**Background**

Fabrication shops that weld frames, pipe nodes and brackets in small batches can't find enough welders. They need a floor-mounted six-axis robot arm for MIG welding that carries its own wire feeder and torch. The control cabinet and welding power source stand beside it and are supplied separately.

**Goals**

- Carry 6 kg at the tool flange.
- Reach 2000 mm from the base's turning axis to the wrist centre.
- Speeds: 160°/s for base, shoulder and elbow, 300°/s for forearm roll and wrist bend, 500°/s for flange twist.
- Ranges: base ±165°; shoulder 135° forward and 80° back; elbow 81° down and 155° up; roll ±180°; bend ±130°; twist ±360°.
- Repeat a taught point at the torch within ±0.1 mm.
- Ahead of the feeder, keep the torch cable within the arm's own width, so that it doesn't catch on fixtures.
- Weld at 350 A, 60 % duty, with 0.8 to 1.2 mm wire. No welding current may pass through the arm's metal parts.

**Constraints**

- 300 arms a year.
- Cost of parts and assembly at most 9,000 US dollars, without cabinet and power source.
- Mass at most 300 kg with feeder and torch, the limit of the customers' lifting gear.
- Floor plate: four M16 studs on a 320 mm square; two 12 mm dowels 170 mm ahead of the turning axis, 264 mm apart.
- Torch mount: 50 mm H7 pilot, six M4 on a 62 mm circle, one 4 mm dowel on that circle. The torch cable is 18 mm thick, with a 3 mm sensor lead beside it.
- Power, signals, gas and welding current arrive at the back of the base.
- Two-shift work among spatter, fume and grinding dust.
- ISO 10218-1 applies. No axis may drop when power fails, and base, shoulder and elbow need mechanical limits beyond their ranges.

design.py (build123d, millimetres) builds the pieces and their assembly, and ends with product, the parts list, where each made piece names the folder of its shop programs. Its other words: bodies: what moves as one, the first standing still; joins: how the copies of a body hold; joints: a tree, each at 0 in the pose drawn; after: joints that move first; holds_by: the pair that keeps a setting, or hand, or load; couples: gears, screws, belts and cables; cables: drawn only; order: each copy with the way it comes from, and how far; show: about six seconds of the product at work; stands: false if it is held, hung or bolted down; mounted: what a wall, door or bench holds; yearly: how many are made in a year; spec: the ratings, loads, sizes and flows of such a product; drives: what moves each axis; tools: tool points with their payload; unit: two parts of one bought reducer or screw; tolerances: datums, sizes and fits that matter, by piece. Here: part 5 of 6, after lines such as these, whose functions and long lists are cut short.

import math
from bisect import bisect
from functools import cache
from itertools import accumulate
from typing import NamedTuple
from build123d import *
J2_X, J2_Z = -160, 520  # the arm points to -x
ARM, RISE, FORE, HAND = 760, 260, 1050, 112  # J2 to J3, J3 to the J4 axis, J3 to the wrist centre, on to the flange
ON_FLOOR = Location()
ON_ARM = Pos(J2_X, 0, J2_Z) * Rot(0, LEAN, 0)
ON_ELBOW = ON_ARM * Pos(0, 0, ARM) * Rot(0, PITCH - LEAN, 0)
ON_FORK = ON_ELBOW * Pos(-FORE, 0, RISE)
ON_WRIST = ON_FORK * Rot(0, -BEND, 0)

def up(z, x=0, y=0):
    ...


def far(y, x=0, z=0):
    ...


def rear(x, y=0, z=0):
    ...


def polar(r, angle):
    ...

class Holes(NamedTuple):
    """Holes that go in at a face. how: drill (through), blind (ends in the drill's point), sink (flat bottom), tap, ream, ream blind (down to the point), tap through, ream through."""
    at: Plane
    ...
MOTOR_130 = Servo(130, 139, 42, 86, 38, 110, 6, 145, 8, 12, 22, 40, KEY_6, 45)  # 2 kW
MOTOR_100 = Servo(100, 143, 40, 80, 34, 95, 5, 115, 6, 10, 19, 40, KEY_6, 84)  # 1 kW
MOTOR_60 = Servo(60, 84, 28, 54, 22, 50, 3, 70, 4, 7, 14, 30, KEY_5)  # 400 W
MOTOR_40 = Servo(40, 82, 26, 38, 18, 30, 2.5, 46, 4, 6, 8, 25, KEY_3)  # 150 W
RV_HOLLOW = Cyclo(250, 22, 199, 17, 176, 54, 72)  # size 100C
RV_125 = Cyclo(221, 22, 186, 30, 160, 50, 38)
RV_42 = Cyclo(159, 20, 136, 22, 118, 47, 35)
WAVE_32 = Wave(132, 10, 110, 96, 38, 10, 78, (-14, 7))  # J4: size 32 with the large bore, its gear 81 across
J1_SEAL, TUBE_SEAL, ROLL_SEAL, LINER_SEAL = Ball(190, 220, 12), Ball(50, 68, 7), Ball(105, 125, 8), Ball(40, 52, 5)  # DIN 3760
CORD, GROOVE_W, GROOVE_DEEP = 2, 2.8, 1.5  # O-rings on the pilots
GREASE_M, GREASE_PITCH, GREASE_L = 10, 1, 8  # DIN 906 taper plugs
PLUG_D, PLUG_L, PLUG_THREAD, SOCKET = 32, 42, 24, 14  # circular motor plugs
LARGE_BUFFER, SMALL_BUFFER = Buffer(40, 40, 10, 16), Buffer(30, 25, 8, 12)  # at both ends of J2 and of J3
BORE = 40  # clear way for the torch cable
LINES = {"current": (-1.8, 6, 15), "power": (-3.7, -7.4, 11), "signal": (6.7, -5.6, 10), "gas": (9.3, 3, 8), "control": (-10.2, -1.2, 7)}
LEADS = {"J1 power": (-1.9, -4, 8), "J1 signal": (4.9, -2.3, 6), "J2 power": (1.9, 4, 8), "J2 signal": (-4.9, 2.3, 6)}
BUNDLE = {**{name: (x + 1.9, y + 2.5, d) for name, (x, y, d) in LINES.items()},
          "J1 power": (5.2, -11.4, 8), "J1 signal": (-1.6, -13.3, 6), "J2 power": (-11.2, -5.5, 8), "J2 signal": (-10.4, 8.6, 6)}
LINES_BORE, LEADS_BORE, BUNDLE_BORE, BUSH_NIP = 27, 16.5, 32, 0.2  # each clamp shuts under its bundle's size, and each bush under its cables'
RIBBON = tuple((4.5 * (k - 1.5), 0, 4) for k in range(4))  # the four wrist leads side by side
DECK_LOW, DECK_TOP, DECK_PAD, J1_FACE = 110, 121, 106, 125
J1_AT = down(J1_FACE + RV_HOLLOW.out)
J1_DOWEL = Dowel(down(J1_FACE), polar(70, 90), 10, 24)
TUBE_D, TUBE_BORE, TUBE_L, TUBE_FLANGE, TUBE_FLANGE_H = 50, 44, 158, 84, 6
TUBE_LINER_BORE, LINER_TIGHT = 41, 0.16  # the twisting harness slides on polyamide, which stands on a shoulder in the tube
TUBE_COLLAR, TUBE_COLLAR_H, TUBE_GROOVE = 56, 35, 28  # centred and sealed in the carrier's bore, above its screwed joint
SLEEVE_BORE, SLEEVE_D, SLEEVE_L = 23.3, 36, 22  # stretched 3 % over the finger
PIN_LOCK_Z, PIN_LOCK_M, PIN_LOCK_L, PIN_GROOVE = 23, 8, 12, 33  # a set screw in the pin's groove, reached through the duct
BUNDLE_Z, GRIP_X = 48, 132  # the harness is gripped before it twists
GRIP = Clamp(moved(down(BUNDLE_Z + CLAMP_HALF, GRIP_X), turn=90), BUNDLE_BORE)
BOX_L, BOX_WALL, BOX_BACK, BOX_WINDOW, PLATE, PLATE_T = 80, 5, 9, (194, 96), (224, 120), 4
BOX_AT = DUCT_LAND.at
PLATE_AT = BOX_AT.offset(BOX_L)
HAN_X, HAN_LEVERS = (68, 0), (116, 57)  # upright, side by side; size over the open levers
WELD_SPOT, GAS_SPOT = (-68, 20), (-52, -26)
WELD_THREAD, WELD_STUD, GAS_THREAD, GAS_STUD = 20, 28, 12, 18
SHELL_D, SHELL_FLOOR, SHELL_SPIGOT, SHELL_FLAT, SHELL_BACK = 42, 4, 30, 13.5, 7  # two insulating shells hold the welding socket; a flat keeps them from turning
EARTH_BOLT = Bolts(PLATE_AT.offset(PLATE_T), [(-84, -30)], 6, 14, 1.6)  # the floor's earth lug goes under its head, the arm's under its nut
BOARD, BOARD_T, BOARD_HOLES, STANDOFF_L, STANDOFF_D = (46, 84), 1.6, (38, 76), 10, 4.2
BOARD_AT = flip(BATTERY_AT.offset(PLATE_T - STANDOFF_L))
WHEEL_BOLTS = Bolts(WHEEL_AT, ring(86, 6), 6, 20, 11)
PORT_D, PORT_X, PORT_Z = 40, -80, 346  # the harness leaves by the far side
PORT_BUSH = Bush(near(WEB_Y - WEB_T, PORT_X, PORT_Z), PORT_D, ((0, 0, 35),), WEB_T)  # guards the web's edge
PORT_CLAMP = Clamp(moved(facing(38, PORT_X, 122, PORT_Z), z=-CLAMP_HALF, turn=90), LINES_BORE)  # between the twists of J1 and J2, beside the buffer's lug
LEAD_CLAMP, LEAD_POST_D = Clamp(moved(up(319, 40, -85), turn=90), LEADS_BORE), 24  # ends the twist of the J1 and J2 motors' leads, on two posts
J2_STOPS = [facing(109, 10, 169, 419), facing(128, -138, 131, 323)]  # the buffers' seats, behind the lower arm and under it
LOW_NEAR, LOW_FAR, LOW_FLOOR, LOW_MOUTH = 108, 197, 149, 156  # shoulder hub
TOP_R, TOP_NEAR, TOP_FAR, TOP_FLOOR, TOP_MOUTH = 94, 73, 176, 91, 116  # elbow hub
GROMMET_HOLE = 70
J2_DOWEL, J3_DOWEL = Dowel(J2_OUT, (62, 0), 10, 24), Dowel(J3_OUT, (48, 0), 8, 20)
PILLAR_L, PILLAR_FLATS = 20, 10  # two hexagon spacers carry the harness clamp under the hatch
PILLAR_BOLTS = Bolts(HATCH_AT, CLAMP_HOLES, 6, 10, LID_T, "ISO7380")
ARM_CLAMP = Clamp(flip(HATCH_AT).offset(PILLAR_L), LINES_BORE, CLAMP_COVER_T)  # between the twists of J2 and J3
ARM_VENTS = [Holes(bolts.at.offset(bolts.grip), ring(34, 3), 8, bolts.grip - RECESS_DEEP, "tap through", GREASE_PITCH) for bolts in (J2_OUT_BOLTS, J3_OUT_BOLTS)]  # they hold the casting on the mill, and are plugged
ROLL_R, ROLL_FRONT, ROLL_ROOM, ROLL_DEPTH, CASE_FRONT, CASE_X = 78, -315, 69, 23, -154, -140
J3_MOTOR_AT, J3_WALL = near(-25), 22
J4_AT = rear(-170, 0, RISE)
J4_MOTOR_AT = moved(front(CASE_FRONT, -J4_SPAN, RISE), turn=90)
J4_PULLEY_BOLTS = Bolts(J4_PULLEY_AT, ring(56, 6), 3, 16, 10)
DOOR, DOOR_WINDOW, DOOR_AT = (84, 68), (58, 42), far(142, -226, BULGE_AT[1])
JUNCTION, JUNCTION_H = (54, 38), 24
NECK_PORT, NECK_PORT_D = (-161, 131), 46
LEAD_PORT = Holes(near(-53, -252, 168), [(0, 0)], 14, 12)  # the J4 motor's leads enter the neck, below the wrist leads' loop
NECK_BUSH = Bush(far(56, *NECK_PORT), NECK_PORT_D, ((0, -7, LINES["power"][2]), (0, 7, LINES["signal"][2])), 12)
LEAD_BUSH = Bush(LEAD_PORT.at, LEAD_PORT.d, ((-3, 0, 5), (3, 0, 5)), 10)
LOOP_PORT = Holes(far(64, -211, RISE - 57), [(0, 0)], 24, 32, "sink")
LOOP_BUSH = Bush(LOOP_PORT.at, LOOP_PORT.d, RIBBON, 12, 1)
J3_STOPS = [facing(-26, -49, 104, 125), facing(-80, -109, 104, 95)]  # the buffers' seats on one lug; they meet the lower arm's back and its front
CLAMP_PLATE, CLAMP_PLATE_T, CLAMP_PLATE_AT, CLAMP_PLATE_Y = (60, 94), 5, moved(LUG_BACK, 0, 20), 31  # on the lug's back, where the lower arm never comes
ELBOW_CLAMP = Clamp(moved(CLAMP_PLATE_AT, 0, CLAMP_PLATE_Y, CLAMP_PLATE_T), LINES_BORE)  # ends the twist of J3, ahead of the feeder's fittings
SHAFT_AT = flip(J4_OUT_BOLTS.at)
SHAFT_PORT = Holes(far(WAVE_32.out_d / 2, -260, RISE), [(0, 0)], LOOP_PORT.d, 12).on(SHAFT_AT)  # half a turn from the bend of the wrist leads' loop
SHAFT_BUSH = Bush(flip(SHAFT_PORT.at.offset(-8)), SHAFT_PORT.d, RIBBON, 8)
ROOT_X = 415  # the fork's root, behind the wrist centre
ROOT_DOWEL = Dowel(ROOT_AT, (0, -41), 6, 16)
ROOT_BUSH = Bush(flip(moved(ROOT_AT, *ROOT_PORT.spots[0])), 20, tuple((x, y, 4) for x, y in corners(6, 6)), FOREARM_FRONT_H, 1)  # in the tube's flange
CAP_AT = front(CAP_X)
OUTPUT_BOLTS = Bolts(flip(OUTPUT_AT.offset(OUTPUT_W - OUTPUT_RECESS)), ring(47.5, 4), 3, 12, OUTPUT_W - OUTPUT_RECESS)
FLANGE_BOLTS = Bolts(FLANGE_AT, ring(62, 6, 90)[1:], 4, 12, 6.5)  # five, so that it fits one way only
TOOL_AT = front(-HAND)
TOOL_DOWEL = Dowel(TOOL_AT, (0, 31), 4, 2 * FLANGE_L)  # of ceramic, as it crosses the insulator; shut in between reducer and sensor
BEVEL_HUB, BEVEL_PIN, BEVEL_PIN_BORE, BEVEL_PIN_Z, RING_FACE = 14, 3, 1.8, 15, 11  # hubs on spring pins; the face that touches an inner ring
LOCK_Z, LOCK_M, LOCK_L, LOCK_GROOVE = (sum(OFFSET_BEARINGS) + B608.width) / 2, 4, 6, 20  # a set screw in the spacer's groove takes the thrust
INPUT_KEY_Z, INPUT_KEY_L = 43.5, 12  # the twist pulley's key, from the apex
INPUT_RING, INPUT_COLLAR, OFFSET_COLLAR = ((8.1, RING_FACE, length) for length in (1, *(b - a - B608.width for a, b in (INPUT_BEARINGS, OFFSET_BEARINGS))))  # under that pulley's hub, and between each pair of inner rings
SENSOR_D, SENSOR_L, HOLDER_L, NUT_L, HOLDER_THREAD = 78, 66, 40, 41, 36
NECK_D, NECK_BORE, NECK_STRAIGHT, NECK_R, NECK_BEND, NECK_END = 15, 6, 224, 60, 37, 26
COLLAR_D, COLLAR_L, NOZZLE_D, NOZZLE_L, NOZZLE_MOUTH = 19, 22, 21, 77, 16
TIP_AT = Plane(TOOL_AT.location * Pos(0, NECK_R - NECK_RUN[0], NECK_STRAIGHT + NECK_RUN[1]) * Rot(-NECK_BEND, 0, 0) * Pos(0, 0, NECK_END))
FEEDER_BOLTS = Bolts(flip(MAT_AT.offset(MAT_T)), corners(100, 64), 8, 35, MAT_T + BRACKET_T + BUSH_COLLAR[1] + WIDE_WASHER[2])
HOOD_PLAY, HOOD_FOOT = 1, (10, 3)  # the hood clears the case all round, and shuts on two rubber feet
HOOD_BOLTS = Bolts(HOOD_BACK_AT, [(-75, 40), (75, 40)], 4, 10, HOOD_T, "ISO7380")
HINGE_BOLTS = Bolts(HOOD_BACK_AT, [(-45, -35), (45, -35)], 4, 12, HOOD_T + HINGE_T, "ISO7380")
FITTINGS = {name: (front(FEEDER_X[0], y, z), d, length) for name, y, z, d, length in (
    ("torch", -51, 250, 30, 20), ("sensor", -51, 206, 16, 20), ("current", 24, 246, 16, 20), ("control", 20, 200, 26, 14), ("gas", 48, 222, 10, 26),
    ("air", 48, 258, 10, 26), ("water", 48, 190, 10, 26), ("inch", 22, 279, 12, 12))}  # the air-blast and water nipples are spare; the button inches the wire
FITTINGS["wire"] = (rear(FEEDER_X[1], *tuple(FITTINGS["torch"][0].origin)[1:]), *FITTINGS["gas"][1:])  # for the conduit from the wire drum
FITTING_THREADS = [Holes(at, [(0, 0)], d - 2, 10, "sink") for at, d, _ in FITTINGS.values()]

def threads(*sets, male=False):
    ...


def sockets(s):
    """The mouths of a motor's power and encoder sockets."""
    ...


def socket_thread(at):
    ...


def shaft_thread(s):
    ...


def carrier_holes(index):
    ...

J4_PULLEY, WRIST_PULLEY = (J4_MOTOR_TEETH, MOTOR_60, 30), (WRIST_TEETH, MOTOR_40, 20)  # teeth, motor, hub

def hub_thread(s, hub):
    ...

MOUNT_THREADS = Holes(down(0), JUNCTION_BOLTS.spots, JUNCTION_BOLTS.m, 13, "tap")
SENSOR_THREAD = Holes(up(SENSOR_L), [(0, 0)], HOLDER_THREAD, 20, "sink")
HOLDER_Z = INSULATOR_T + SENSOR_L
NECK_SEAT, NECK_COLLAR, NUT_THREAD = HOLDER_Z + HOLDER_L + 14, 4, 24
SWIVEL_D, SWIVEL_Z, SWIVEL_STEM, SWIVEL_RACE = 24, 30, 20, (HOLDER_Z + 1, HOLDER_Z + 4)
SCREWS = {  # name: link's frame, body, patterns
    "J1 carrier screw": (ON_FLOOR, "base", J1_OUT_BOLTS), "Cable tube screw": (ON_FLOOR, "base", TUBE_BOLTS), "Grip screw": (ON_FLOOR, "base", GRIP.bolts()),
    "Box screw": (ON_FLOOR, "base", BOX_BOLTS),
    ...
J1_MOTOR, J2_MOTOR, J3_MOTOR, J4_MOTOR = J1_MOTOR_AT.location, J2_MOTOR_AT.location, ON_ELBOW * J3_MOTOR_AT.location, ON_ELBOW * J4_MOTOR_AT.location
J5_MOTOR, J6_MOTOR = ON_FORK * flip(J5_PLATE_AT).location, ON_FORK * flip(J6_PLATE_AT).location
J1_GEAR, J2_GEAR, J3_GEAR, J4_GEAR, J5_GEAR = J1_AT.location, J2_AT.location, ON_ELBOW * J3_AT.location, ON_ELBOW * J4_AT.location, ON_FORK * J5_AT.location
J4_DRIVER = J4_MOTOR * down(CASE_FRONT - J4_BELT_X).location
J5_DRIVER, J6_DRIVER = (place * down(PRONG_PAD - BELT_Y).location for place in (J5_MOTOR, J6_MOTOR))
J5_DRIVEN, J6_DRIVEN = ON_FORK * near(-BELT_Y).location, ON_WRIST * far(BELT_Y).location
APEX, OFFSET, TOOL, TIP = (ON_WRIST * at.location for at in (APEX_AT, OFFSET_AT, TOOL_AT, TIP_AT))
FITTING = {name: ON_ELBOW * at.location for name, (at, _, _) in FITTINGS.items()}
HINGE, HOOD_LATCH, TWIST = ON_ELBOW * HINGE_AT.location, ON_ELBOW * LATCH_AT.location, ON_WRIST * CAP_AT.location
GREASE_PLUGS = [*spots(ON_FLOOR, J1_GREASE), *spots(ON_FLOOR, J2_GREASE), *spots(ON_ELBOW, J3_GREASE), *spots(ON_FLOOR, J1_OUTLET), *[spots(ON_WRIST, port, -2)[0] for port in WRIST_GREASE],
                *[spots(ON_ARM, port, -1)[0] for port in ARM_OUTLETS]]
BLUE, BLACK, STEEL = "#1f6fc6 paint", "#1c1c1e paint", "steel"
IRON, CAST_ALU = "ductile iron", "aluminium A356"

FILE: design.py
MADE = {  # piece: material, finish
    "Base": (IRON, BLUE), "Connector box": (CAST_ALU, BLUE), "Connector plate": ("mild steel S235", BLUE), "Battery board": ("FR4", "green plastic"),
    "Cable tube": ("steel C45", "blackened steel"), "Turret": (IRON, BLUE), "Stop dog": ("steel C45", "blackened steel"), "Centre gear": ("alloy steel 42CrMo4", STEEL),
    "J1 pinion": ("alloy steel 42CrMo4", STEEL), "Pinion washer": ("steel C45", "blackened steel"), "Lower arm": (IRON, BLUE),
    "Shoulder cover": ("aluminium 5052-H32", BLUE), "Elbow cover": ("aluminium 5052-H32", BLUE), "Arm hatch": ("aluminium 5052-H32", BLUE),
    "Elbow housing": (CAST_ALU, BLUE), "Junction cover": ("aluminium 5052-H32", BLUE), "Belt cover": (CAST_ALU, BLUE), "Guide tube": ("acetal (POM)", "black plastic"),
    "Roll pulley": ("aluminium 6061-T6", "aluminium"), "Roll shaft": ("steel C45", BLUE), "Forearm tube": (CAST_ALU, BLUE), "Fork": (CAST_ALU, BLUE),
    "Near cover": (CAST_ALU, BLUE), "Far cover": (CAST_ALU, BLUE), "Motor plate": ("mild steel S235", "zinc steel"), "Fork hatch": ("aluminium 5052-H32", BLUE),
    "Wrist body": (CAST_ALU, BLUE), "Trunnion": ("steel C45", "blackened steel"), "Input shaft": ("alloy steel 42CrMo4", STEEL), "Nut plate": ("mild steel S235", "zinc steel"),
    "Offset shaft": ("alloy steel 42CrMo4", STEEL), "Offset spacer": ("steel C45", STEEL), "Wrist cap": ("aluminium 6061-T6", BLUE),
    "Output gear": ("alloy steel 42CrMo4", STEEL), "Tool flange": ("alloy steel 42CrMo4", "nickel"), "Torch insulator": ("phenolic laminate", "black plastic"),
    "Wrist liner": ("acetal (POM)", "black plastic"),
    "Feeder bracket": ("mild steel S235", BLACK), "Feeder insulator": ("acetal (POM)", "black plastic"), "Feeder hood": ("steel DC01", BLUE), "Hood frame": ("steel DC01", BLUE),
    "Hood back": ("steel DC01", BLUE), "Battery cover": ("mild steel S235", BLUE),
    "Stop pin": ("structural steel S355", "blackened steel"), "Stop cover": ("aluminium 5052-H32", BLUE), "Clamp plate": ("mild steel S235", BLUE),
}
MOTOR_PARTS = ("housing", "stator", "rotor", "brake", "encoder")


def bought(name, grams, finish=STEEL, material="steel", *tapped, male=False):
    return {"bought": name, "grams": grams, "finish": finish, "material": material, **({"threads": threads(*tapped, male=male)} if tapped else {})}


def servo(prefix, rating, s, grams):
    name, big = f"AC servo motor {rating} with 24 V brake and 17-bit absolute encoder", bool(s.socket)
    power, signal = ([socket_thread(at)] * big for at in sockets(s))
    return {f"{prefix} housing": bought(name, round(0.2 * grams), BLACK, "aluminium", *power), f"{prefix} stator": bought(name, round(0.32 * grams), "copper"),
            f"{prefix} rotor": bought(name, round(0.2 * grams), STEEL, "steel", *[shaft_thread(s)] * big), f"{prefix} brake": bought(name, round(0.24 * grams), BLACK),
            f"{prefix} encoder": bought(name, round(0.04 * grams), BLACK, "aluminium", *signal)}


def stud(m, z, length):
    return Holes(up(z), [(0, 0)], m, length)


def each(name, first=1, last=None):
    """The names of a piece's copies; all of them for screws."""
    count = last or sum(len(b.spots) for b in SCREWS[name][2:])
    return [f"{name}-{k}" for k in range(first, count + 1)]


def one(*names):
    return [name if name[-1].isdigit() and "-" in name[-3:] else f"{name}-1" for name in names]


def motor(prefix, k=1, rotor=False):
    return [f"{prefix} {part}-{k}" for part in MOTOR_PARTS if rotor or part != "rotor"]


def point(frame, *p):
    return list((frame * Pos(*p)).position)


def way(frame, *v):
    return [a - b for a, b in zip(point(frame, *v), point(frame, 0, 0, 0))]


def hinge(name, on, moves, frame, span=None):
    return {"name": name, "type": "hinge", "on": on, "moves": moves, "at": point(frame, 0, 0, 0), "axis": way(frame, 0, 0, 1), **({"range": span} if span else {})}


def put(copies, frame, travel=60):
    """A step: the copies come down the frame's z axis."""
    return {"put": copies, "from": way(frame, 0, 0, 1), "travel": travel}


def drive_in(name, first=1, last=None, pattern=0, travel=None):
    frame, _, *patterns = SCREWS[name]
    return put(each(name, first, last), frame * patterns[pattern].at.location, travel or patterns[pattern].length + 15)


def group(name, first, *steps):
    return {"group": name, "steps": [{"put": first}, *steps]}


def stretch_on(copy):
    """An O-ring is stretched over its pilot; "opened" stands for that"""
    return {"put": [copy], "in_place": "opened"}


OVER = Rot(180, 0, 0)  # the other way along an axis
SIDEWAYS = Rot(0, 90, 0)
RV1, RV2, RV3 = "hollow cycloidal reducer 100C, 36.75:1, 980 N m", "cycloidal reducer 125N, sealed output, 121:1, 1225 N m", "cycloidal reducer 42N, sealed output, 126:1, 412 N m"
HD4, HD5 = "sealed large-bore strain wave reducer size 32 with input bearings, 50:1, 43 N m, 92 peak", "sealed strain wave reducer size 20 with input shaft, 80:1, 24 N m, 51 peak"
HD6 = "sealed large-bore strain wave reducer size 25, 30:1, 15 N m, 25 peak"
WELD_SOCKET, HOOD_HINGE, HOOD_CATCH = "insulated welding panel socket 50-70, 400 A", "weld-on steel hinge 120 x 45", "push-in quarter-turn wing latch with detent"
TORCH, FEEDER = "air-cooled robot MIG torch 350 A, wire 0.8 to 1.2, with endless swivel and two slip rings", "four-roll wire feeder 24 V 80 W with encoder and gas valve, in an insulating housing with threaded inserts"
PIECES = {
    **{name: {"folder": name.lower().replace(" ", "_"), "material": material, "finish": finish} for name, (material, finish) in MADE.items()},
    **{name: {"bought": f"{b.kind} M{b.m}x{b.length}", "finish": "blackened steel"} for name, (_, _, b, *_) in SCREWS.items()},
    **servo("Main motor", "2 kW 9.5 N m, to 4000 rpm, oil seal,", MOTOR_130, 9500), **servo("J3 motor", "1 kW 3.2 N m, to 5000 rpm, oil seal,", MOTOR_100, 4700),
    **servo("J4 motor", "400 W 1.27 N m, to 6000 rpm,", MOTOR_60, 1500), **servo("Wrist motor", "150 W 0.48 N m, to 6000 rpm,", MOTOR_40, 600),
    "J1 reducer carrier": bought(RV1, 10500, STEEL, "steel", carrier_holes(0)[0]), "J1 reducer case": bought(RV1, 7800, "blackened steel"),
    "J1 reducer input": bought(RV1, 1200, STEEL, "steel", WHEEL_BOLTS.on(J1_AT).tapped(11)),
    "J2 reducer carrier": bought(RV2, 8500, STEEL, "steel", carrier_holes(1)[0]), "J2 reducer case": bought(RV2, 5000, "blackened steel"), "J2 input gear": bought(RV2, 380),
    "J3 reducer carrier": bought(RV3, 3900, STEEL, "steel", carrier_holes(2)[0]), "J3 reducer case": bought(RV3, 2100, "blackened steel"), "J3 input gear": bought(RV3, 300),
    "J4 reducer case": bought(HD4, 700, "blackened steel"), "J4 reducer output": bought(HD4, 750), "J4 wave generator": bought(HD4, 600, STEEL, "steel", J4_PULLEY_BOLTS.on(J4_AT).tapped()),
    "J4 reducer cover": bought(HD4, 450), "J5 reducer case": bought(HD5, 200, "blackened steel"), "J5 reducer output": bought(HD5, 200), "J5 wave generator": bought(HD5, 160), "J5 reducer cover": bought(HD5, 115),
    "J4 input seal": bought(HD4, 20, "#5a3a2a rubber", "rubber FKM"), "J4 bore seal": bought(HD4, 5, "#5a3a2a rubber", "rubber FKM"),
    "J5 input seal": bought(HD5, 2, "#5a3a2a rubber", "rubber FKM"),
    "J6 reducer case": bought(HD6, 700, "blackened steel"), "J6 reducer output": bought(HD6, 400, STEEL, "steel", FLANGE_BOLTS.on(CAP_AT).tapped()),
    "J6 wave generator": bought(HD6, 200, STEEL, "steel", OUTPUT_BOLTS.on(CAP_AT).tapped()),
    **{name: bought(f"HTD pulley {teeth} teeth 5M, bore {s.shaft} with keyway", grams, "aluminium", "aluminium", hub_thread(s, hub))
       for name, grams, (teeth, s, hub) in (("J4 motor pulley", 50, J4_PULLEY), ("J5 pulley", 22, WRIST_PULLEY), ("J6 motor pulley", 22, WRIST_PULLEY), ("Twist pulley", 22, WRIST_PULLEY))},
    "J4 belt": bought("toothed belt HTD 420-5M-9", 15, "black rubber", "rubber"), "J5 belt": bought("toothed belt HTD 625-5M-9", 22, "black rubber", "rubber"),
    "J6 belt": bought("toothed belt HTD 730-5M-9", 26, "black rubber", "rubber"),
    "Bevel pinion": bought("hardened mitre gear m1 z20, bore 8 with pin hole", 12), "Bevel wheel": bought("hardened mitre gear m1 z20, long hub, bore 8 with pin hole", 17),
    "Input key": bought(f"parallel key DIN 6885 A 3 x 3 x {INPUT_KEY_L}", 0.8),
    **{name: bought(f"spacer ring 8 x {d} x {length:g}", round(0.35 * length, 1)) for name, (_, d, length) in (("Input ring", INPUT_RING), ("Input collar", INPUT_COLLAR), ("Offset collar", OFFSET_COLLAR))},
    "Wide shim": bought("laminated shim ring 78 x 85 x 1", 7), "Roll shim": bought("laminated shim ring 116 x 125 x 1", 13),
    **{f"{name} {side}": bought(size, round(share * grams)) for side, share in (("inner", 0.3), ("outer", 0.7)) for name, size, grams in (
        ("Wide bearing", "ball bearing 6813-2RS C3, 65 x 85 x 10", 126), ("Roll bearing", "ball bearing 6820-2RS C3, 100 x 125 x 13", 310), ("Small bearing", "ball bearing 608-2RS C3, 8 x 22 x 7", 12),
        ("J4 input bearing", HD4, 126), ("J5 input bearing", HD5, 11), ("J5 tip bearing", HD5, 4))},
    **{name: bought(f"lip seal {b.bore} x {b.outer} x {b.width} FKM", grams, "#5a3a2a rubber", "rubber FKM") for name, b, grams in (
        ("Tube seal", TUBE_SEAL, 20), ("Roll seal", ROLL_SEAL, 50), ("J1 seal", J1_SEAL, 170), ("Liner seal", LINER_SEAL, 9))},
    **{name: {"bought": f"ORING {d - 3}x{CORD}"} for name, d in (("Tube O-ring", TUBE_COLLAR), ("J1 O-ring", RV_HOLLOW.pilot), ("J2 O-ring", RV_125.pilot), ("J3 O-ring", RV_42.pilot),
                                                                 ("Main motor O-ring", MOTOR_130.pilot), ("J3 motor O-ring", MOTOR_100.pilot), ("Liner O-ring", BORE))},
    **{name: bought(f"hardened diamond locating pin {d.d} m6 x {d.length}", grams) for name, d, grams in (("Large dowel", J1_DOWEL, 12), ("J3 dowel", J3_DOWEL, 6))},
    "Forearm dowel": {"bought": f"ISO2338 {ROOT_DOWEL.d}x{ROOT_DOWEL.length}"},
    "Tool dowel": bought(f"zirconia ceramic dowel pin {TOOL_DOWEL.d} m6 x {TOOL_DOWEL.length:g}", 1.7, "white plastic", "ceramic"),
    "Bevel pin": bought(f"slotted spring pin ISO 8752 {BEVEL_PIN} x {BEVEL_HUB}", 0.5, "blackened steel", "spring steel"),  # 3.3 when free; drawn as it sits, without its slot
    "Hub screw": {"bought": "ISO4026 M3x4"}, "Twist pulley screw": {"bought": "ISO4026 M3x4"},
    "Spacer screw": {"bought": f"ISO4026 M{LOCK_M}x{LOCK_L}"}, "Stop pin screw": {"bought": f"ISO4026 M{PIN_LOCK_M}x{PIN_LOCK_L}"},
    **{name: bought(f"taper plug DIN 906 M{m} x {GREASE_PITCH}", grams, "zinc steel", "steel", stud(m, 0, GREASE_L)._replace(fine=GREASE_PITCH), male=True)
       for name, m, grams in (("Grease plug", GREASE_M, 4), ("Vent plug", ARM_VENTS[0].d, 2.5))},  # drawn parallel
    "Socket nut": bought("panel nut M20 x 1.5", 35, "brass", "brass", stud(WELD_THREAD, 10, 10)), "Coupling nut": {"bought": "ISO4035 M12"}, "Earth washer": {"bought": "ISO7089 M6"}, "Earth nut": {"bought": "ISO4032 M6"},
    "Bracket washer": {"bought": "ISO7089 M8"}, "Fork washer": {"bought": "ISO7089 M8"}, "Feeder washer": bought("wide washer ISO 7093 for M8, 24 x 2", 6, "zinc steel"),
    "Insulating bush": bought("phenolic laminate flange bush for M8, collar 30 x 3", 3, "#4a2f1c plastic", "phenolic laminate"),
    "Sensor bush": bought("phenolic laminate flange bush for M4, collar 10.4 x 2", 0.4, "#4a2f1c plastic", "phenolic laminate"),
    "Sensor washer": {"bought": "ISO7089 M4"}, "Motor plate washer": {"bought": "ISO7089 M4"}, "Hood foot": {"bought": f"FOOT {HOOD_FOOT[0]}x{HOOD_FOOT[1]}"},
    "Tube liner": bought(f"polyamide tube {TUBE_BORE} x {TUBE_LINER_BORE}, cut to length", 35, "black plastic", "PA6"),
    "Standoff": {"bought": f"STANDOFF M3x{STANDOFF_L}"},
    **{name: bought(f"polyurethane stop buffer {b.d} x {b.h} with M{b.m} stud", grams, "black rubber", "TPU", stud(b.m, 0, b.stud), male=True)
       for name, b, grams in (("Stop buffer", LARGE_BUFFER, 90), ("Elbow buffer", SMALL_BUFFER, 35))},
    "Stop sleeve": bought(f"polyurethane buffer sleeve {SLEEVE_BORE} x {SLEEVE_D}", 16, "black rubber", "TPU"),
    "Grommet": bought(f"rubber grommet for a {GROMMET_HOLE} hole", 13, "black rubber", "rubber"),
    **{name: bought(f"split rubber cable bush for a {b.d} hole", grams, "black rubber", "rubber NBR") for name, b, grams in (
        ("Turret bush", PORT_BUSH, 8), ("Neck bush", NECK_BUSH, 26), ("Lead bush", LEAD_BUSH, 2), ("Loop bush", LOOP_BUSH, 7), ("Shaft bush", SHAFT_BUSH, 5), ("Root bush", ROOT_BUSH, 6))},
    **{name: bought(f"half of a ribbed block clamp DIN 3015-1 group 4, bore {bore}", grams, "black plastic", "PA6") for name, bore, grams in (
        ("Harness grip", BUNDLE_BORE, 20), ("Harness clamp", LINES_BORE, 22), ("Lead clamp", LEADS_BORE, 27))},
    "Clamp cover": bought("cover plate DIN 3015-1 group 4", 40, "zinc steel"),
    "Clamp pillar": bought(f"hexagon spacer M6 x {PILLAR_L}, tapped through", 9, "zinc steel", "steel", stud(PILLAR_BOLTS.m, PILLAR_L, PILLAR_L)),
    "Motor plug": bought("keyed circular motor plug M24, 30 A", 70, BLACK, "aluminium", stud(PLUG_THREAD, 0, 9), male=True),
    "Base connector": bought("coded heavy-duty connector 10B, bulkhead housing with 42 pins of 10 A", 180, "grey paint", "aluminium"),
    "Welding socket": bought(WELD_SOCKET, 100, "brass", "brass", stud(WELD_THREAD, 0, WELD_STUD), male=True),
    "Socket front shell": bought(WELD_SOCKET, 25, "black plastic", "PA6-GF30 V0"), "Socket rear shell": bought(WELD_SOCKET, 9, "black plastic", "PA6-GF30 V0"),
    "Gas coupling": bought("gas bulkhead coupling 6 mm", 35, "brass", "brass", stud(GAS_THREAD, 0, GAS_STUD), male=True),
    "Junction block": bought("keyed multi-pole junction block, power and signal", 90, "#d8d2c0 plastic", "PA6", MOUNT_THREADS),
    "Shock sensor": bought("hollow torch shock sensor, 24 V contact", 620, BLACK, "aluminium", SENSOR_THREAD),
    "Torch holder": bought(TORCH, 260, "#1c1c1e plastic", "PA6", stud(HOLDER_THREAD, HOLDER_Z, 12), stud(NUT_THREAD, NECK_SEAT, 14), male=True),
    "Neck nut": bought(TORCH, 50, "#1c1c1e plastic", "PA6", stud(NUT_THREAD, NECK_SEAT + NECK_COLLAR, 17)),
    "Torch swivel": bought(TORCH, 140, "#1c1c1e plastic", "PA6"),
    "Torch neck": bought(TORCH, 220, BLACK, "copper", stud(NECK_D, COLLAR_L, 14)._replace(at=TIP_AT.offset(COLLAR_L)).on(TOOL_AT), male=True),
    "Gas diffuser": {**bought(TORCH, 50, "brass", "brass"), "threads": threads(stud(NECK_D, COLLAR_L, COLLAR_L), stud(6, COLLAR_L + 44, 10)) + threads(stud(COLLAR_D, COLLAR_L + 16, 16), male=True)},
    "Contact tip": bought(TORCH, 12, "copper", "copper", stud(6, COLLAR_L + 44, 8), male=True),
    "Gas nozzle": bought(TORCH, 60, "nickel", "copper", stud(COLLAR_D, COLLAR_L + 20, 20)),
    "Feeder case": bought(FEEDER, 3600, "#1c1c1e plastic", "PA6-GF30 V0", FEEDER_BOLTS.tapped(), HOOD_BOLTS.tapped(), HINGE_BOLTS.tapped(), *FITTING_THREADS),
    "Feeder motor": bought(FEEDER, 1100, BLACK),
    **{name: bought(FEEDER, grams, finish, "brass", stud(FITTINGS[fitting][1] - 2, 0, 8), male=True) for name, fitting, grams, finish in (
        ("Torch outlet", "torch", 120, "brass"), ("Feeder terminal", "current", 40, "nickel"), ("Feeder socket", "control", 60, "nickel"), ("Gas inlet", "gas", 18, BLACK), ("Wire inlet", "wire", 18, BLACK),
        ("Spare inlet", "air", 18, BLACK), ("Inch button", "inch", 10, "nickel"))},
    "Hood latch": bought(HOOD_CATCH, 5, "black plastic", "PA6"), "Latch cam": bought(HOOD_CATCH, 9, BLACK, "zinc"),
    "Fixed hinge leaf": bought(HOOD_HINGE, 80, BLUE), "Moving hinge leaf": bought(HOOD_HINGE, 40, BLUE),
}
BODIES = {
    "base": one("Base"),
    "turret": [*one("Turret", "Stop dog", "J1 reducer case", "J1 O-ring", "Wide bearing outer", "Wide shim", "Tube seal", "J2 reducer case", "J2 O-ring", "Stop buffer", "Stop buffer-2", "Turret bush", "Stop cover"), *motor("Main motor", 1), *motor("Main motor", 2),
               *each("Main motor O-ring", 1, 2), *each("Motor plug", 1, 4), *each("Grease plug", 1, 3), *each("Harness clamp", 1, 2), *each("Lead clamp", 1, 2), *each("Clamp cover", 2, 3)],
    "J1 input": one("J1 reducer input", "Centre gear", "Wide bearing inner"),
    "J1 rotor": one("Main motor rotor", "J1 pinion", "Pinion washer"),
    "J2 rotor": one("Main motor rotor-2", "J2 input gear"),
    "lower arm": [*one("Lower arm", "J2 reducer carrier", "J3 reducer carrier", "Large dowel-2", "J3 dowel", "Shoulder cover", "Elbow cover", "Grommet", "Grommet-2", "Arm hatch", "Clamp cover-4", "Clamp cover-6"),
                  *each("Harness clamp", 3, 4), *each("Clamp pillar", 1, 2), *each("Grease plug", 8, 9), *each("Vent plug", 1, 6)],
    "elbow": [*one("Elbow housing", "J3 reducer case", "J3 O-ring", "J3 motor O-ring", "J4 reducer case", "J4 belt", "Belt cover", "Guide tube", "Junction cover", "Junction block", "Roll bearing outer",
                   "Roll shim", "Nut plate", "Neck bush", "Lead bush", "Wire inlet", "Roll seal", "Feeder bracket", "Feeder insulator", "Feeder case", "Feeder motor", "Torch outlet", "Feeder terminal", "Feeder terminal-2", "Feeder socket", "Gas inlet",
                   "Hood back", "Fixed hinge leaf", "J4 reducer cover", "Elbow buffer", "Elbow buffer-2", "Grease plug-4", "Loop bush", "Clamp plate", "Clamp cover-5", "J4 input seal",
                   "Spare inlet", "Spare inlet-2", "Inch button"),
              *each("Harness clamp", 5, 6), *each("J4 input bearing outer", 1, 2), *each("Hood foot", 1, 2), *each("Feeder washer", 1, 4),
              *motor("J3 motor"), *motor("J4 motor"), *each("Motor plug", 5, 6), *each("Insulating bush", 1, 4), *each("Bracket washer", 1, 6)],
    "hood": one("Feeder hood", "Hood frame", "Hood frame-2", "Moving hinge leaf", "Hood latch"),
    "latch": one("Latch cam"),
    "J3 rotor": one("J3 motor rotor", "J3 input gear"),
    "J4 input": [*one("J4 wave generator", "J4 bore seal", "Roll pulley"), *each("J4 input bearing inner", 1, 2)],
    "J4 rotor": one("J4 motor rotor", "J4 motor pulley", "Hub screw"),
    "forearm": [*one("Roll shaft", "J4 reducer output", "Roll bearing inner", "Forearm tube", "Forearm dowel", "Forearm dowel-2", "Fork", "Near cover", "Far cover", "Motor plate", "Motor plate-2",
                     "J5 belt", "J6 belt", "J5 reducer case", "J5 reducer cover", "Wide bearing outer-2", "Wide shim-2", "Shaft bush", "Root bush", "Fork hatch", "J5 input bearing outer", "J5 input seal"),
                *each("Fork washer", 1, 4), *each("Motor plate washer", 1, 8), *motor("Wrist motor", 1), *motor("Wrist motor", 2)],
    "J5 input": one("J5 wave generator", "J5 pulley-2", "Hub screw-3", "J5 input bearing inner", "J5 tip bearing inner"),
    "J5 rotor": one("Wrist motor rotor", "J5 pulley", "Hub screw-2"),
    "J6 rotor": one("Wrist motor rotor-2", "J6 motor pulley", "Hub screw-4"),
    "wrist": [*one("Wrist body", "J5 reducer output", "Trunnion", "Wide bearing inner-2", "Offset spacer", "Spacer screw", "Wrist cap", "J6 reducer case", "Liner seal", "J5 tip bearing outer"),
              *each("Grease plug", 6, 7), *each("Small bearing outer", 1, 4)],
    "J6 input": one("Input shaft", "Bevel pinion", "Twist pulley", "Twist pulley screw", "Input key", "Input ring", "Input collar", "Bevel pin", "Small bearing inner", "Small bearing inner-2"),
    "J6 offset": one("Offset shaft", "Offset collar", "Bevel wheel", "Bevel pin-2", "Small bearing inner-3", "Small bearing inner-4"),
    "J6 wave": one("J6 wave generator", "Output gear"),
    "flange": [*one("Tool flange", "J6 reducer output", "Tool dowel", "Wrist liner", "Liner O-ring", "Torch insulator", "Shock sensor", "Torch holder", "Neck nut", "Torch neck", "Gas diffuser", "Contact tip", "Gas nozzle"),
               *each("Sensor bush", 1, 6), *each("Sensor washer", 1, 6)],
    "swivel": one("Torch swivel"),
}
for screw, (_, carrier, *_) in SCREWS.items():
    BODIES[carrier] += each(screw)

# Ball bearings are tight on their journals only: their outer rings float, so that they keep their clearance and don't fight the reducers' own bearings
PRESSED = [("Wide bearing inner-1", "Centre gear"), ("Tube seal", "Turret"), ("Wide bearing inner-2", "Trunnion"), ("J1 seal", "Base"), ("Tube liner", "Cable tube"), ("Hood latch", "Feeder hood"),
           ("Roll bearing inner", "Roll shaft"), ("Roll seal", "Elbow housing"), ("Large dowel", "J1 reducer carrier"), ("Large dowel-2", "J2 reducer carrier"),
           ("J3 dowel", "J3 reducer carrier"), ("Forearm dowel", "Forearm tube"), ("Forearm dowel-2", "Fork"), ("Tool dowel", "Tool flange"), ("Liner seal", "Wrist body"),
           ("Bevel pin", "Input shaft"), ("Bevel pin-2", "Offset shaft"), ("Stop sleeve", "Stop pin"),
           ("Turret bush", "Turret"), ("Neck bush", "Elbow housing"), ("Lead bush", "Elbow housing"), ("Loop bush", "Elbow housing"), ("Shaft bush", "Roll shaft"), ("Root bush", "Forearm tube"),
           ("Feeder motor", "Feeder case"),  # comes screwed to it from inside
           *[(f"Small bearing inner-{k}", "Input shaft" if k < 3 else "Offset shaft") for k in range(1, 5)],
           *[(copy, "Battery cover") for copy in each("Standoff", 1, 4)]]


def bearing(name, k=1):
    return [f"{name} inner-{k}", f"{name} outer-{k}"]


def shut(frame, clamp, name, first, cover, travel=25):
    """The steps that shut a clamp on its cables, but for the screws."""
    return [put([copy], frame * clamp.at.location, travel) for copy in (*each(name, first, first + 1), f"Clamp cover-{cover}")]


SHAFT_BUSH_AT = ON_ELBOW * SHAFT_AT.location * SHAFT_BUSH.at.location
UP, FAR_ARM, FAR_FORK, BACK = ON_FLOOR, ON_ARM * far(0).location, ON_FORK * far(0).location, ON_ELBOW * rear(0).location
ORDER = [
    # Turret with the J1 reducer, then the base under it
    group("J1 reducer", one("J1 reducer case", "J1 reducer carrier", "J1 reducer input"), put(one("Centre gear"), UP), drive_in("Centre gear screw"), put(bearing("Wide bearing"), UP),
          put(one("Large dowel"), J1_GEAR), stretch_on("J1 O-ring-1")),
    group("turret", one("Turret"), put(one("Wide shim"), J1_GEAR, 90), put(one("Tube seal"), UP), put(["@J1 reducer"], J1_GEAR, 130), drive_in("J1 case screw"),
          put(one("Stop dog"), J1_GEAR), drive_in("Stop dog screw"), *[put([f"Stop buffer-{k}"], at.location, 30) for k, at in enumerate(J2_STOPS, 1)],
          put(one("Turret bush"), J2_MOTOR, 30), put(each("Grease plug", 1, 2), UP, 30), put(one("Grease plug-3"), J2_MOTOR, 30), put(one("Stop cover"), UP, 30), drive_in("Stop cover screw")),
    group("stop pin", one("Stop pin"), put(one("Stop sleeve"), UP, 30)),
    {"put": one("Base")}, put(["@stop pin"], UP, 110), put(one("Stop pin screw"), SIDEWAYS, 110), put(one("J1 seal"), UP), put(one("Grease plug-5"), GREASE_PLUGS[4], 30),
    put(["@turret"], UP, 120), drive_in("J1 carrier screw"),
    group("cable tube", one("Cable tube"), put(one("Tube liner"), UP, 180), stretch_on("Tube O-ring-1")), put(["@cable tube"], J1_GEAR, 270), drive_in("Cable tube screw"),
    # The harness is drawn through the tube and the turret's port, and clamped on both sides of J1
    *shut(ON_FLOOR, GRIP, "Harness grip", 1, 1, 80), drive_in("Grip screw", travel=80),
    *shut(ON_FLOOR, PORT_CLAMP, "Harness clamp", 1, 3), drive_in("Turret clamp screw", 1, 2), *shut(ON_FLOOR, LEAD_CLAMP, "Lead clamp", 1, 2), drive_in("Turret clamp screw", 3, 4, 1),
    group("J1 motor", motor("Main motor", 1, True), put(one("J1 pinion"), J1_MOTOR * OVER), put(one("Pinion washer"), J1_MOTOR * OVER), drive_in("Pinion screw"), stretch_on("Main motor O-ring-1")),
    put(["@J1 motor"], J1_MOTOR, 200), drive_in("J1 motor screw", travel=190),
    # Shoulder and lower arm
    group("J2 reducer", one("J2 reducer case", "J2 reducer carrier"), put(one("Large dowel-2"), J2_GEAR), stretch_on("J2 O-ring-1")), put(["@J2 reducer"], J2_GEAR, 90), drive_in("J2 case screw"),
    group("J2 motor", motor("Main motor", 2, True), put(one("J2 input gear"), J2_MOTOR * OVER), drive_in("J2 gear screw", travel=80), stretch_on("Main motor O-ring-2")),
    put(["@J2 motor"], J2_MOTOR, 120), drive_in("J2 motor screw", travel=190), put(each("Motor plug", 1, 2), J1_MOTOR * SIDEWAYS, 15), put(each("Motor plug", 3, 4), J2_MOTOR * SIDEWAYS, 15),
    group("lower arm", one("Lower arm"), put(each("Vent plug", 1, 6), FAR_ARM, 100), put(one("Grease plug-8"), GREASE_PLUGS[7], 30), put(one("Grease plug-9"), GREASE_PLUGS[8], 30)),
    put(["@lower arm"], FAR_ARM, 100), drive_in("J2 carrier screw", travel=100),
    # Wrist
    group("J6 reducer", one("J6 reducer case", "J6 reducer output", "J6 wave generator"), put(one("Output gear"), TOOL * OVER), drive_in("Output gear screw")),
    group("liner", one("Wrist liner"), stretch_on("Liner O-ring-1")),
    # Each 608 is pressed on by its inner ring, the shaft's other end on the anvil; the outer rings slide into their seats
    group("offset shaft", one("Offset shaft"), put(bearing("Small bearing", 4), OFFSET * OVER), put(one("Offset collar"), OFFSET * OVER), put(one("Offset spacer"), OFFSET * OVER), put(bearing("Small bearing", 3), OFFSET * OVER)),
    group("wrist", one("Wrist body"), put(["@offset shaft"], OFFSET, 80), put(one("Spacer screw"), APEX, 20),
          {"put": one("Bevel wheel"), "path": [way(OFFSET, 0, 0, -17), way(APEX, 0, 0, 60)]}, put(one("Bevel pin-2"), APEX, 30),
          put(one("Liner seal"), TOOL), put(["@J6 reducer"], TOOL), put(one("Wrist cap"), TOOL), drive_in("Cap screw"), put(["@liner"], TOOL, 80), put(one("Tool flange"), TOOL), drive_in("Flange screw"),
          put(one("Tool dowel"), TOOL), put(one("Grease plug-6"), GREASE_PLUGS[5], 30), put(one("Grease plug-7"), GREASE_PLUGS[6], 30)),
    group("input shaft", one("Input shaft"), put(one("Bevel pinion"), APEX * OVER, 30), put(one("Bevel pin"), APEX * SIDEWAYS, 20), put(bearing("Small bearing", 1), APEX), put(one("Input collar"), APEX)),
    group("trunnion", one("Trunnion"), put(["@input shaft"], APEX * OVER), put(bearing("Small bearing", 2), APEX, 40), put(bearing("Wide bearing", 2), APEX * OVER),
          put(one("Input ring"), APEX, 30), put(one("Input key"), APEX * SIDEWAYS, 15), put(one("Twist pulley"), APEX, 30), put(one("Twist pulley screw"), J6_DRIVEN * SIDEWAYS, 20)),
    group("J5 generator", [*one("J5 reducer cover", "J5 wave generator", "J5 input seal"), *bearing("J5 input bearing"), *bearing("J5 tip bearing")],
          put(one("J5 pulley-2"), J5_GEAR, 30), put(one("Hub screw-3"), J5_DRIVEN * SIDEWAYS, 45)),
    group("J5 motor", motor("Wrist motor", 1, True), put(one("Motor plate"), J5_DRIVER), drive_in("Wrist motor screw", 1, 4), put(one("J5 pulley"), J5_DRIVER, 30), put(one("Hub screw-2"), J5_DRIVER * SIDEWAYS, 15)),
    group("J6 motor", motor("Wrist motor", 2, True), put(one("Motor plate-2"), J6_DRIVER), drive_in("Wrist motor screw", 5, 8, 1), put(one("J6 motor pulley"), J6_DRIVER, 30), put(one("Hub screw-4"), J6_DRIVER * SIDEWAYS, 15)),
    group("fork", one("Fork"), put(one("Wide shim-2"), FAR_FORK), put(["@wrist"], TOOL, 150), put(one("J5 reducer case", "J5 reducer output"), J5_GEAR), drive_in("J5 output screw"),
          put(["@J5 generator"], J5_GEAR), put(["@trunnion"], FAR_FORK), drive_in("Trunnion screw"), drive_in("J5 case screw"),
          # Each belt goes on with its motor slid in; the motor is drawn back to 40 N a run (63 Hz on J5, 53 Hz on J6) and screwed down
          put(["@J5 motor"], J5_DRIVER, 130), {"put": one("J5 belt"), "in_place": "wound"}, put(each("Motor plate washer", 1, 4), J5_DRIVER, 30), drive_in("Motor plate screw", 1, 4),
          put(["@J6 motor"], J6_DRIVER, 130), {"put": one("J6 belt"), "in_place": "wound"}, put(each("Motor plate washer", 5, 8), J6_DRIVER, 30), drive_in("Motor plate screw", 5, 8, 1),
          put(one("Near cover"), J5_GEAR), drive_in("Side cover screw", 1, 6), put(one("Far cover"), FAR_FORK), drive_in("Side cover screw", 7, 12, 1), put(one("Forearm dowel-2"), BACK)),
    group("roll shaft", one("Roll shaft"), {"put": one("Shaft bush"), "path": [way(SHAFT_BUSH_AT, 0, 0, 20), way(BACK, 0, 0, -110)]}, put(one("Roll seal"), BACK, 130), put(bearing("Roll bearing"), BACK, 130)),
    # Elbow
    group("J3 reducer", one("J3 reducer case", "J3 reducer carrier"), put(one("J3 dowel"), J3_GEAR), stretch_on("J3 O-ring-1")),
    group("J3 motor", motor("J3 motor", 1, True), put(one("J3 input gear"), J3_MOTOR * OVER), drive_in("J3 gear screw", travel=80), stretch_on("J3 motor O-ring-1")),
    group("J4 motor", motor("J4 motor", 1, True), put(one("J4 motor pulley"), BACK, 30), put(one("Hub screw"), J4_DRIVER * SIDEWAYS, 20)),
    group("elbow", one("Elbow housing"), put(["@J3 reducer"], J3_GEAR, 90), drive_in("J3 case screw"), put(one("Grease plug-4"), J3_MOTOR, 90), put(["@J3 motor"], J3_MOTOR, 170),
          drive_in("J3 motor screw", travel=190), put(each("Motor plug", 5, 6), J3_MOTOR * SIDEWAYS, 15), put(one("Lead bush"), FAR_ARM * OVER, 40), put(one("Neck bush"), FAR_ARM, 40),
          put(["@J4 motor"], J4_MOTOR, 180), put(one("Nut plate"), BACK, 30), drive_in("J4 motor screw", travel=190),
          *[put([f"Elbow buffer-{k}"], ON_ELBOW * at.location, 20) for k, at in enumerate(J3_STOPS, 1)], put(one("Roll shim"), BACK * OVER),
          put(one("Clamp plate"), ON_ELBOW * CLAMP_PLATE_AT.location, 25), drive_in("Clamp plate screw")),
    put(["@elbow"], FAR_ARM * OVER, 100), drive_in("J3 carrier screw", travel=130),
    # The wrist leads lie wound on the shaft as it goes in, and are drawn out through the loop's port
    # A split collar drives the roll seal home; the J4 reducer centres on the shaft before its case is screwed down
    put(["@roll shaft"], BACK * OVER, 150), put(one("Loop bush"), FAR_ARM, 100), put(one("J4 reducer case", "J4 reducer output"), BACK, 100), drive_in("J4 output screw", travel=100),
    put([*one("J4 reducer cover", "J4 wave generator", "J4 input seal", "J4 bore seal"), *bearing("J4 input bearing", 1), *bearing("J4 input bearing", 2)], BACK, 80),
    drive_in("J4 case screw", travel=60), put(one("Roll pulley"), BACK), drive_in("Roll pulley screw"), {"put": one("J4 belt"), "in_place": "wound"},
    put(one("Belt cover"), BACK), drive_in("Belt cover screw"), put(one("Guide tube"), BACK, 130), drive_in("Guide screw"),
    # Tube and wrist go on from the front, and come off again with J4 shut; the wrist leads are plugged in through the fork's hatch
    group("tube", one("Forearm tube"), put(one("Forearm dowel"), BACK)), put(["@tube"], BACK * OVER), drive_in("Forearm screw", travel=340), put(one("Root bush"), BACK * OVER, 30),
    put(["@fork"], BACK * OVER), put(each("Fork washer", 1, 4), BACK * OVER, 250), drive_in("Fork screw", travel=250),
    put(one("Fork hatch"), ON_FORK), drive_in("Fork hatch screw"),
    group("junction", one("Junction cover"), put(one("Junction block"), FAR_ARM * OVER), drive_in("Junction screw")), put(["@junction"], FAR_ARM), drive_in("Junction cover screw"),
    group("hatch", one("Arm hatch"), put(each("Clamp pillar", 1, 2), FAR_ARM * OVER), drive_in("Pillar screw"), put(one("Clamp cover-6"), FAR_ARM * OVER),
          *shut(ON_ARM, ARM_CLAMP, "Harness clamp", 3, 4), drive_in("Clamp screw")), put(["@hatch"], FAR_ARM, 90),
    *shut(ON_ELBOW, ELBOW_CLAMP, "Harness clamp", 5, 5), drive_in("Elbow clamp screw"),
    put(one("Shoulder cover", "Elbow cover"), FAR_ARM), drive_in("Arm cover screw"), put(each("Grommet", 1, 2), FAR_ARM, 30),
    put(one("Connector box"), BOX_AT.location), drive_in("Box screw", travel=110),
    group("battery", one("Battery cover"), put(each("Standoff", 1, 4), UP, 20), put(one("Battery board"), BOARD_AT.location, 20), drive_in("Board screw")), put(["@battery"], UP), drive_in("Battery cover screw"),
    group("connector plate", one("Connector plate"), put(each("Base connector", 1, 2), BOX_AT.location), drive_in("Connector screw"),
          put(one("Socket front shell", "Welding socket"), BOX_AT.location), put(one("Gas coupling"), BOX_AT.location), put(one("Socket rear shell"), BOX_AT.location * OVER, 30),
          put(one("Socket nut", "Coupling nut"), BOX_AT.location * OVER, 30), put(one("Earth washer"), BOX_AT.location, 20), drive_in("Earth screw"), put(one("Earth nut"), BOX_AT.location * OVER, 20)),
    put(["@connector plate"], BOX_AT.location), drive_in("Plate screw"),

    # Welding equipment
    put(one("Feeder bracket"), ON_ELBOW * Rot(0, 60, 0), 100), put(each("Bracket washer", 1, 4), ON_ELBOW, 20), put(each("Bracket washer", 5, 6), BACK, 20),
    drive_in("Bracket screw", 1, 4), drive_in("Bracket screw", 5, 6, 1), put(one("Feeder insulator"), ON_ELBOW),
    put(one("Feeder case", "Feeder motor", "Torch outlet", "Feeder terminal", "Feeder terminal-2", "Feeder socket", "Gas inlet", "Wire inlet", "Spare inlet", "Spare inlet-2", "Inch button"), ON_ELBOW),
    put(each("Insulating bush", 1, 4), ON_ELBOW * OVER, 20), put(each("Feeder washer", 1, 4), ON_ELBOW * OVER, 20), drive_in("Feeder screw"), put(each("Hood foot", 1, 2), ON_ELBOW, 20), put(one("Hood back"), FAR_ARM, 20), drive_in("Hood screw"),
    group("hood", one("Feeder hood"), put(one("Hood frame"), BACK * OVER, 20), put(one("Hood frame-2"), BACK, 20), put(one("Fixed hinge leaf", "Moving hinge leaf"), FAR_ARM, 20)),
    put(["@hood"], ON_ELBOW, 190), drive_in("Hinge screw"), put(one("Hood latch", "Latch cam"), HOOD_LATCH, 20),
    put(one("Torch insulator"), TOOL, 30), put(one("Shock sensor"), TOOL, 30), put(each("Sensor bush", 1, 6), TOOL, 90), put(each("Sensor washer", 1, 6), TOOL, 90), drive_in("Sensor screw", travel=90),
    put(one("Torch holder", "Torch swivel", "Neck nut", "Torch neck", "Gas diffuser", "Contact tip", "Gas nozzle"), TOOL, 50),
]

# ---------------------------------------------------------------- Harness


def on(body, frame, *spots, back=None):
    """Corners of a cable's way; back: how far ahead of a corner its bend begins."""
    return [(body, Vector(point(frame, *spot)), back) for spot in spots]


def legs(corners):
    return [(b[1] - a[1]).normalized() for a, b in zip(corners, corners[1:])]


def cable(d, finish, *runs):
    """A cable from corner to corner, each bent to a little over three diameters unless it says otherwise."""
    way_along = [corner for run in runs for corner in run]
    ways = legs(way_along)
    through = [(*way_along[0][:2], ways[0])]
    for (body, corner, back), before, after in zip(way_along[1:], ways, ways[1:]):
        back = 3.2 * d * math.tan(math.radians(before.get_angle(after) / 2)) if back is None else back
        through += [(body, corner - before * back, before), (body, corner + after * back, after)] if back > 1 else [(body, corner, after)]
    through.append((*way_along[-1][:2], ways[-1]))
    return {"d": d, "finish": finish, "through": [[body, [round(v, 2) for v in at], [round(v, 4) for v in along]] for body, at, along in through]}


def loom(run, spot, side, radius):
    """The corners of one cable in a round bundle that follows the run with bends of that radius; side: the bundle's x where it starts."""
    ways = legs(run)
    across = Plane((0, 0, 0), Vector(side) - ways[0] * ways[0].dot(Vector(side)), ways[0])
    off = across.from_local_coords(spot[:2])
    own = [(run[0][0], run[0][1] + off, None)]
    for (body, corner, _), before, after in zip(run[1:], ways, ways[1:]):
        mitre = -off.dot(after) / (1 + before.dot(after))
        own.append((body, corner + off + before * mitre, radius * math.tan(math.radians(before.get_angle(after) / 2)) + mitre))
        off += (before + after) * mitre
    return [*own, (run[-1][0], run[-1][1] + off, None)]


def from_base(name, start):
    """From the back of a connector, through the grip under the deck and up the J1 tube."""
    x, y, z = PLATE_AT.from_local_coords(start)
    run = on("base", ON_FLOOR, (GRIP_X + 50, 0, BUNDLE_Z), GRIP.centre(), (0, 0, BUNDLE_Z), (0, 0, DECK_PAD + TUBE_L - 20))
    return on("base", ON_FLOOR, (x, y, z), (x - 34, y, z)) + loom(run, BUNDLE[name], BUNDLE_SIDE, BUNDLE_R)


def to_plug(body, motor_frame, at, reach):
    return on(body, motor_frame * at.location, (0, 0, PLUG_L + reach), (0, 0, PLUG_L - 6))


def up_the_arm(name, start, past):
    """On through the turret's port and clamp, in along the J2 axis, through the arm's clamp, out along the J3 axis, and past the elbow's clamp."""
    x, y, z = ARM_CLAMP.centre()
    run = (on("turret", ON_FLOOR, (0, 0, BUNDLE_Z), (0, 0, 300), (PORT_X, -5, PORT_Z), PORT_CLAMP.centre(), (PORT_X, SHOULDER_LOOP, PORT_Z), (J2_X, SHOULDER_LOOP, J2_Z))
           + on("lower arm", ON_ARM, (0, 181, 0), (0, 167, 130), (x, y, z - 60), (x, y, z + 60), (0, 122, ARM))
           + on("elbow", ON_ELBOW, (0, ELBOW_LOOP, 0), ELBOW_CLAMP.centre(ELBOW_LOOP - ELBOW_CLAMP.at.origin.Y), ELBOW_CLAMP.centre(), ELBOW_CLAMP.centre(-past)))
    return from_base(name, start) + loom(run, LINES[name], (BUNDLE_SIDE[2], BUNDLE_SIDE[1], 0), BUNDLE_R)[1:]


def to_junction(u, y):
    """Under the drum, to the junction block's lower row."""
    x, z = DOOR_AT.origin.X + u, DOOR_AT.origin.Z - 9
    return on("elbow", ON_ELBOW, (x, y, UNDER_DRUM), (x, 66, UNDER_DRUM), (x, 96, z), (x, DOOR_AT.origin.Y - JUNCTION_H, z))


def trunk(name, finish, start, way_in, u, y):
    x, z = NECK_PORT[0] + way_in[0], NECK_PORT[1] - way_in[1]
    return cable(LINES[name][2], finish, up_the_arm(name, start, 35), on("elbow", ON_ELBOW, (x, 80, z), (x, y, z)), to_junction(u, y))


def to_feeder(name, finish, start, past):
    d, length = LINES[name][2], FITTINGS[name][2]
    return cable(d, finish, up_the_arm(name, start, past), on("elbow", FITTING[name], (0, 0, length + 3.8 * d), (0, 0, length - 3)))


def turret_lead(name, finish, start, past, rise, motor_frame, at):
    """Out of the tube, through the leads' clamp and past it; rise: straight up from there."""
    d, (x, y, z), base = LEADS[name][2], LEAD_CLAMP.centre(), from_base(name, start)
    first, *clamped = loom(on("turret", ON_FLOOR, (0, 0, z), (x - 65, y, z), (x, y, z), (x + past, y, z)), LEADS[name], (1, 0, 0), 31)
    over_tube, leaving = (*tuple(base[-1][1])[:2], first[1].Z), [clamped[-1][1] + (0, 0, rise)] * bool(rise)
    return cable(d, finish, base, on("turret", ON_FLOOR, over_tube), clamped, on("turret", ON_FLOOR, *leaving), to_plug("turret", motor_frame, at, 3.4 * d))


def j3_lead(d, finish, at, z, u):
    """Back over the motor, into the barrel and up the neck."""
    turn = at.origin.X + PLUG_L + 3.4 * d
    y = J3_MOTOR_AT.origin.Y - at.origin.Z
    return cable(d, finish, to_plug("elbow", J3_MOTOR, at, 3.4 * d)[::-1], on("elbow", ON_ELBOW, (turn, y, z), (40, -108, z), (-22, -39, z), (-110, -34, z + 28)), to_junction(u, -20))


def j4_lead(finish, at, way_in, u):
    x, y, z = (J4_MOTOR_AT.location * at.location).position
    port, level = LEAD_PORT.at.origin.X + way_in[0], LEAD_PORT.at.origin.Z
    return cable(way_in[2], finish, on("elbow", ON_ELBOW, (x, y, z), (port, y, z), (port, y, level), (port, -10, level)), to_junction(u, 30))


def round_the_shaft(body, x, r, angles):
    """An arc about the J4 axis, by corners 30 degrees apart."""
    return on(body, ON_ELBOW, *[(x, y, RISE + z) for y, z in (polar(r / math.cos(math.pi / 12), angle) for angle in angles)], back=r / 4)


def wrist_lead(finish, k, motor_frame, at):
    """A loop that rolls without sliding, from the loop bush along the drum's wall, and back along the J4 shaft to its bush; then along the top of the forearm.
    Over the range of J4 its bend moves 78 degrees either way: 42 degrees at least lie on the wall, and 282 at most on the shaft."""
    (shift, _, d), (u, v, _) = RIBBON[k], ROOT_BUSH.ways[(3, 2, 0, 1)[k]]
    way_round = [(335, 30 + shift, 35), (292, 52, 31 - 1.3 * shift)] if motor_frame is J5_MOTOR else [(345, -52, 48 + 2 * shift)]
    x, level, row = LOOP_PORT.at.origin.X + shift, LOOP_PORT.at.origin.Z, DOOR_AT.origin.Z + 9
    back, wall, shaft = SHAFT_AT.origin.X - SHAFT_PORT.at.origin.Z - shift, ROLL_ROOM - d / 2 - 0.5, WAVE_32.out_d / 2 + d / 2 + 0.2
    bend, lifted = (x - back) / 2, wall - 2.5
    return cable(d, finish, on("elbow", ON_ELBOW, (x, DOOR_AT.origin.Y - JUNCTION_H, row), (x, 96, row), (x, 74, level), (x, 30, level), (x, 6, RISE - wall)),
                 round_the_shaft("elbow", x, wall, (-105, -135, -165)), on("elbow", ON_ELBOW, (x, 4 - wall, RISE + bend), back=bend - 1), on("forearm", ON_ELBOW, (back, -shaft, RISE + bend), back=bend - 1),
                 round_the_shaft("forearm", back, shaft, range(-165, -60, 30)),
                 on("forearm", ON_ELBOW, (back, lifted, RISE - 21), (back, lifted, RISE), (back, 25, RISE), (back - 14 + 0.58 * shift, 25, RISE + 24.5 - shift)),
                 on("forearm", ON_FORK, (ROOT_X + 60, u, 44 + v), (ROOT_X - 48, u, 44 + v), *way_round),
                 on("forearm", motor_frame * at.location, (0, 0, 22), (0, 0, 0)))


def through_the_wrist(d, finish, name, aside):
    """Cut to length for the straight wrist: bent, it arches up between the prongs. It ends on the swivel, so that only J4 twists it."""
    return cable(d, finish, on("elbow", FITTING[name], (0, 0, FITTINGS[name][2] - 3), (0, 0, 50)), on("elbow", ON_ELBOW, (-75, aside, RISE), (-200, aside, RISE)),
                 on("forearm", ON_FORK, (ROOT_X, aside, 0), (200, aside, 0)), on("wrist", ON_WRIST, (ARCH, aside, 0)), on("swivel", ON_WRIST, (-HAND - SWIVEL_Z, aside, 0)))


BUNDLE_R, BUNDLE_SIDE, SHOULDER_LOOP, ELBOW_LOOP, UNDER_DRUM, ARCH = 56, (0, *polar(1, -45)), LOW_FAR + 108, TOP_FAR + 80, RISE - 87, 38
POWER, SIGNAL = "black rubber", "#2b2b2e rubber"
POWER_PINS, SIGNAL_PINS = ([(x, v, PLATE_T - 14) for v in rows] for x, rows in zip(HAN_X, ((-18, 0, 18), (-24, -8, 8, 24))))
BATTERY_PLUG = (15, -23, 9)

# Electrics. The cabinet (3.8 kVA) is left out; its cables end at the two base connectors.
#   320 V link, six fused drives, by the power connector (10 A a pin; 33 pins for phases, 7 for brakes):
#     J1, J2: 10 A rated, 30 A peak, three pins a phase; a lead of 4 x 1.5 + 2 x 0.5 mm2 to each
#     J3 6 / 18 A, two pins a phase; J4 2.8 / 8.4 A, J5 and J6 1.6 / 4.8 A, one: the power trunk to the junction block, then a lead to each
#   24 V, 4 A from the cabinet's brake relays: six spring-applied brakes (0.9, 0.9, 0.6, 0.3, 0.25, 0.25 A), a pair in each motor lead
#   5 V, 1 A from the drives, by the signal connector: six absolute encoders on RS-485; a lead each for J1 and J2, the signal trunk for the rest
#   3.6 V, 0.3 mA from the battery board, by its lead to the signal connector: the encoders' turn counters while the cabinet is off
#   24 V, 4 A from the welder's feed drive, by the feeder lead: feed motor, its encoder, gas valve, inch button and the shock sensor's contact
#   Welding current, 350 A at 60 %, 32 V: insulated socket, 70 mm2 cable, feeder, torch cable; it returns by the work clamp. Gas: coupling, hose, valve, torch cable
#     The feeder's live block lies in its insulating housing, so that hood and screws are dead; the housing stands on an insulator and bushes; the cables' ends boot its terminals
#     The torch's live parts lie in its polyamide holder. Wire: inlet, rolls, torch cable's liner, contact tip
#     Disc, bushes and a ceramic dowel part the shock sensor from the flange; its contact's two cores pass the swivel by slip rings
#   The harness is of torsion cable for 360 degrees a metre, greased, and clamped on every link. From the middle of each range, in degrees a metre:
#     J1 twists it by 325 (the turret's own leads by 355), J2 by 140 and J3 by 180; J4 twists the torch cable by 145, and J6 not at all
#   Earth: the earth screw, a lead to the power connector and a core in each motor lead
#   The stop buttons on cabinet and pendant, and the shock sensor, open the two-channel stop circuit: drives off, brakes set, arc and wire stopped
CABLES = [
    turret_lead("J1 power", POWER, POWER_PINS[1], 110, 0, J1_MOTOR, sockets(MOTOR_130)[0]),
    turret_lead("J1 signal", SIGNAL, SIGNAL_PINS[1], 90, 0, J1_MOTOR, sockets(MOTOR_130)[1]),
    turret_lead("J2 power", POWER, POWER_PINS[2], 48, 66, J2_MOTOR, sockets(MOTOR_130)[0]),
    turret_lead("J2 signal", SIGNAL, SIGNAL_PINS[3], 40, 56, J2_MOTOR, sockets(MOTOR_130)[1]),
    trunk("power", POWER, POWER_PINS[0], NECK_BUSH.ways[0], -9.5, 0), trunk("signal", SIGNAL, SIGNAL_PINS[0], NECK_BUSH.ways[1], 1.5, 14),
    to_feeder("current", POWER, (*WELD_SPOT, PLATE_T + SHELL_FLOOR - WELD_STUD), 48), to_feeder("gas", POWER, (*GAS_SPOT, PLATE_T - GAS_STUD), 64),
    to_feeder("control", SIGNAL, SIGNAL_PINS[2], 32),
    j3_lead(8, POWER, sockets(MOTOR_100)[0], 60, 11), j3_lead(6, SIGNAL, sockets(MOTOR_100)[1], 70, 19),
    j4_lead(POWER, sockets(MOTOR_60)[0], LEAD_BUSH.ways[0], -23), j4_lead(SIGNAL, sockets(MOTOR_60)[1], LEAD_BUSH.ways[1], -17.8),
    *[wrist_lead(finish, 2 * k + j, frame, at) for k, frame in enumerate((J5_MOTOR, J6_MOTOR)) for j, (finish, at) in enumerate(zip((POWER, SIGNAL), sockets(MOTOR_40)))],
    through_the_wrist(18, POWER, "torch", 0), through_the_wrist(3, SIGNAL, "sensor", -10.5),
    cable(3, SIGNAL, on("flange", TOOL, (15, 0, HOLDER_Z - 12), (15, 0, HOLDER_Z - SENSOR_THREAD.depth))),  # from the slip rings' brushes to the sensor's contact
    cable(3, "red rubber", on("base", BOARD_AT.location, BATTERY_PLUG, (*BATTERY_PLUG[:2], 28)), on("base", PLATE_AT.location, (70, 34, -60), (10, 26, -60), (10, 26, PLATE_T - 14))),  # long enough to lift the cover
    cable(3, "green rubber", on("base", PLATE_AT.location, (*EARTH_BOLT.spots[0], -8.4), (*EARTH_BOLT.spots[0], -30), (-60, -38, -30), (30, -38, -30), (HAN_X[0] - 10, -27, -30), (HAN_X[0] - 10, -27, PLATE_T - 14))),
]

# A fillet weld all round a leaning pipe of 120 mm, the torch at 37 degrees to it: J1 to J6 at each taught point
APPROACH, DEPART = (53.2, -20.4, -28.6, 24.9, 11.8, -160.1), (55.2, -21.7, -28.6, 24.6, 12.1, 214.2)
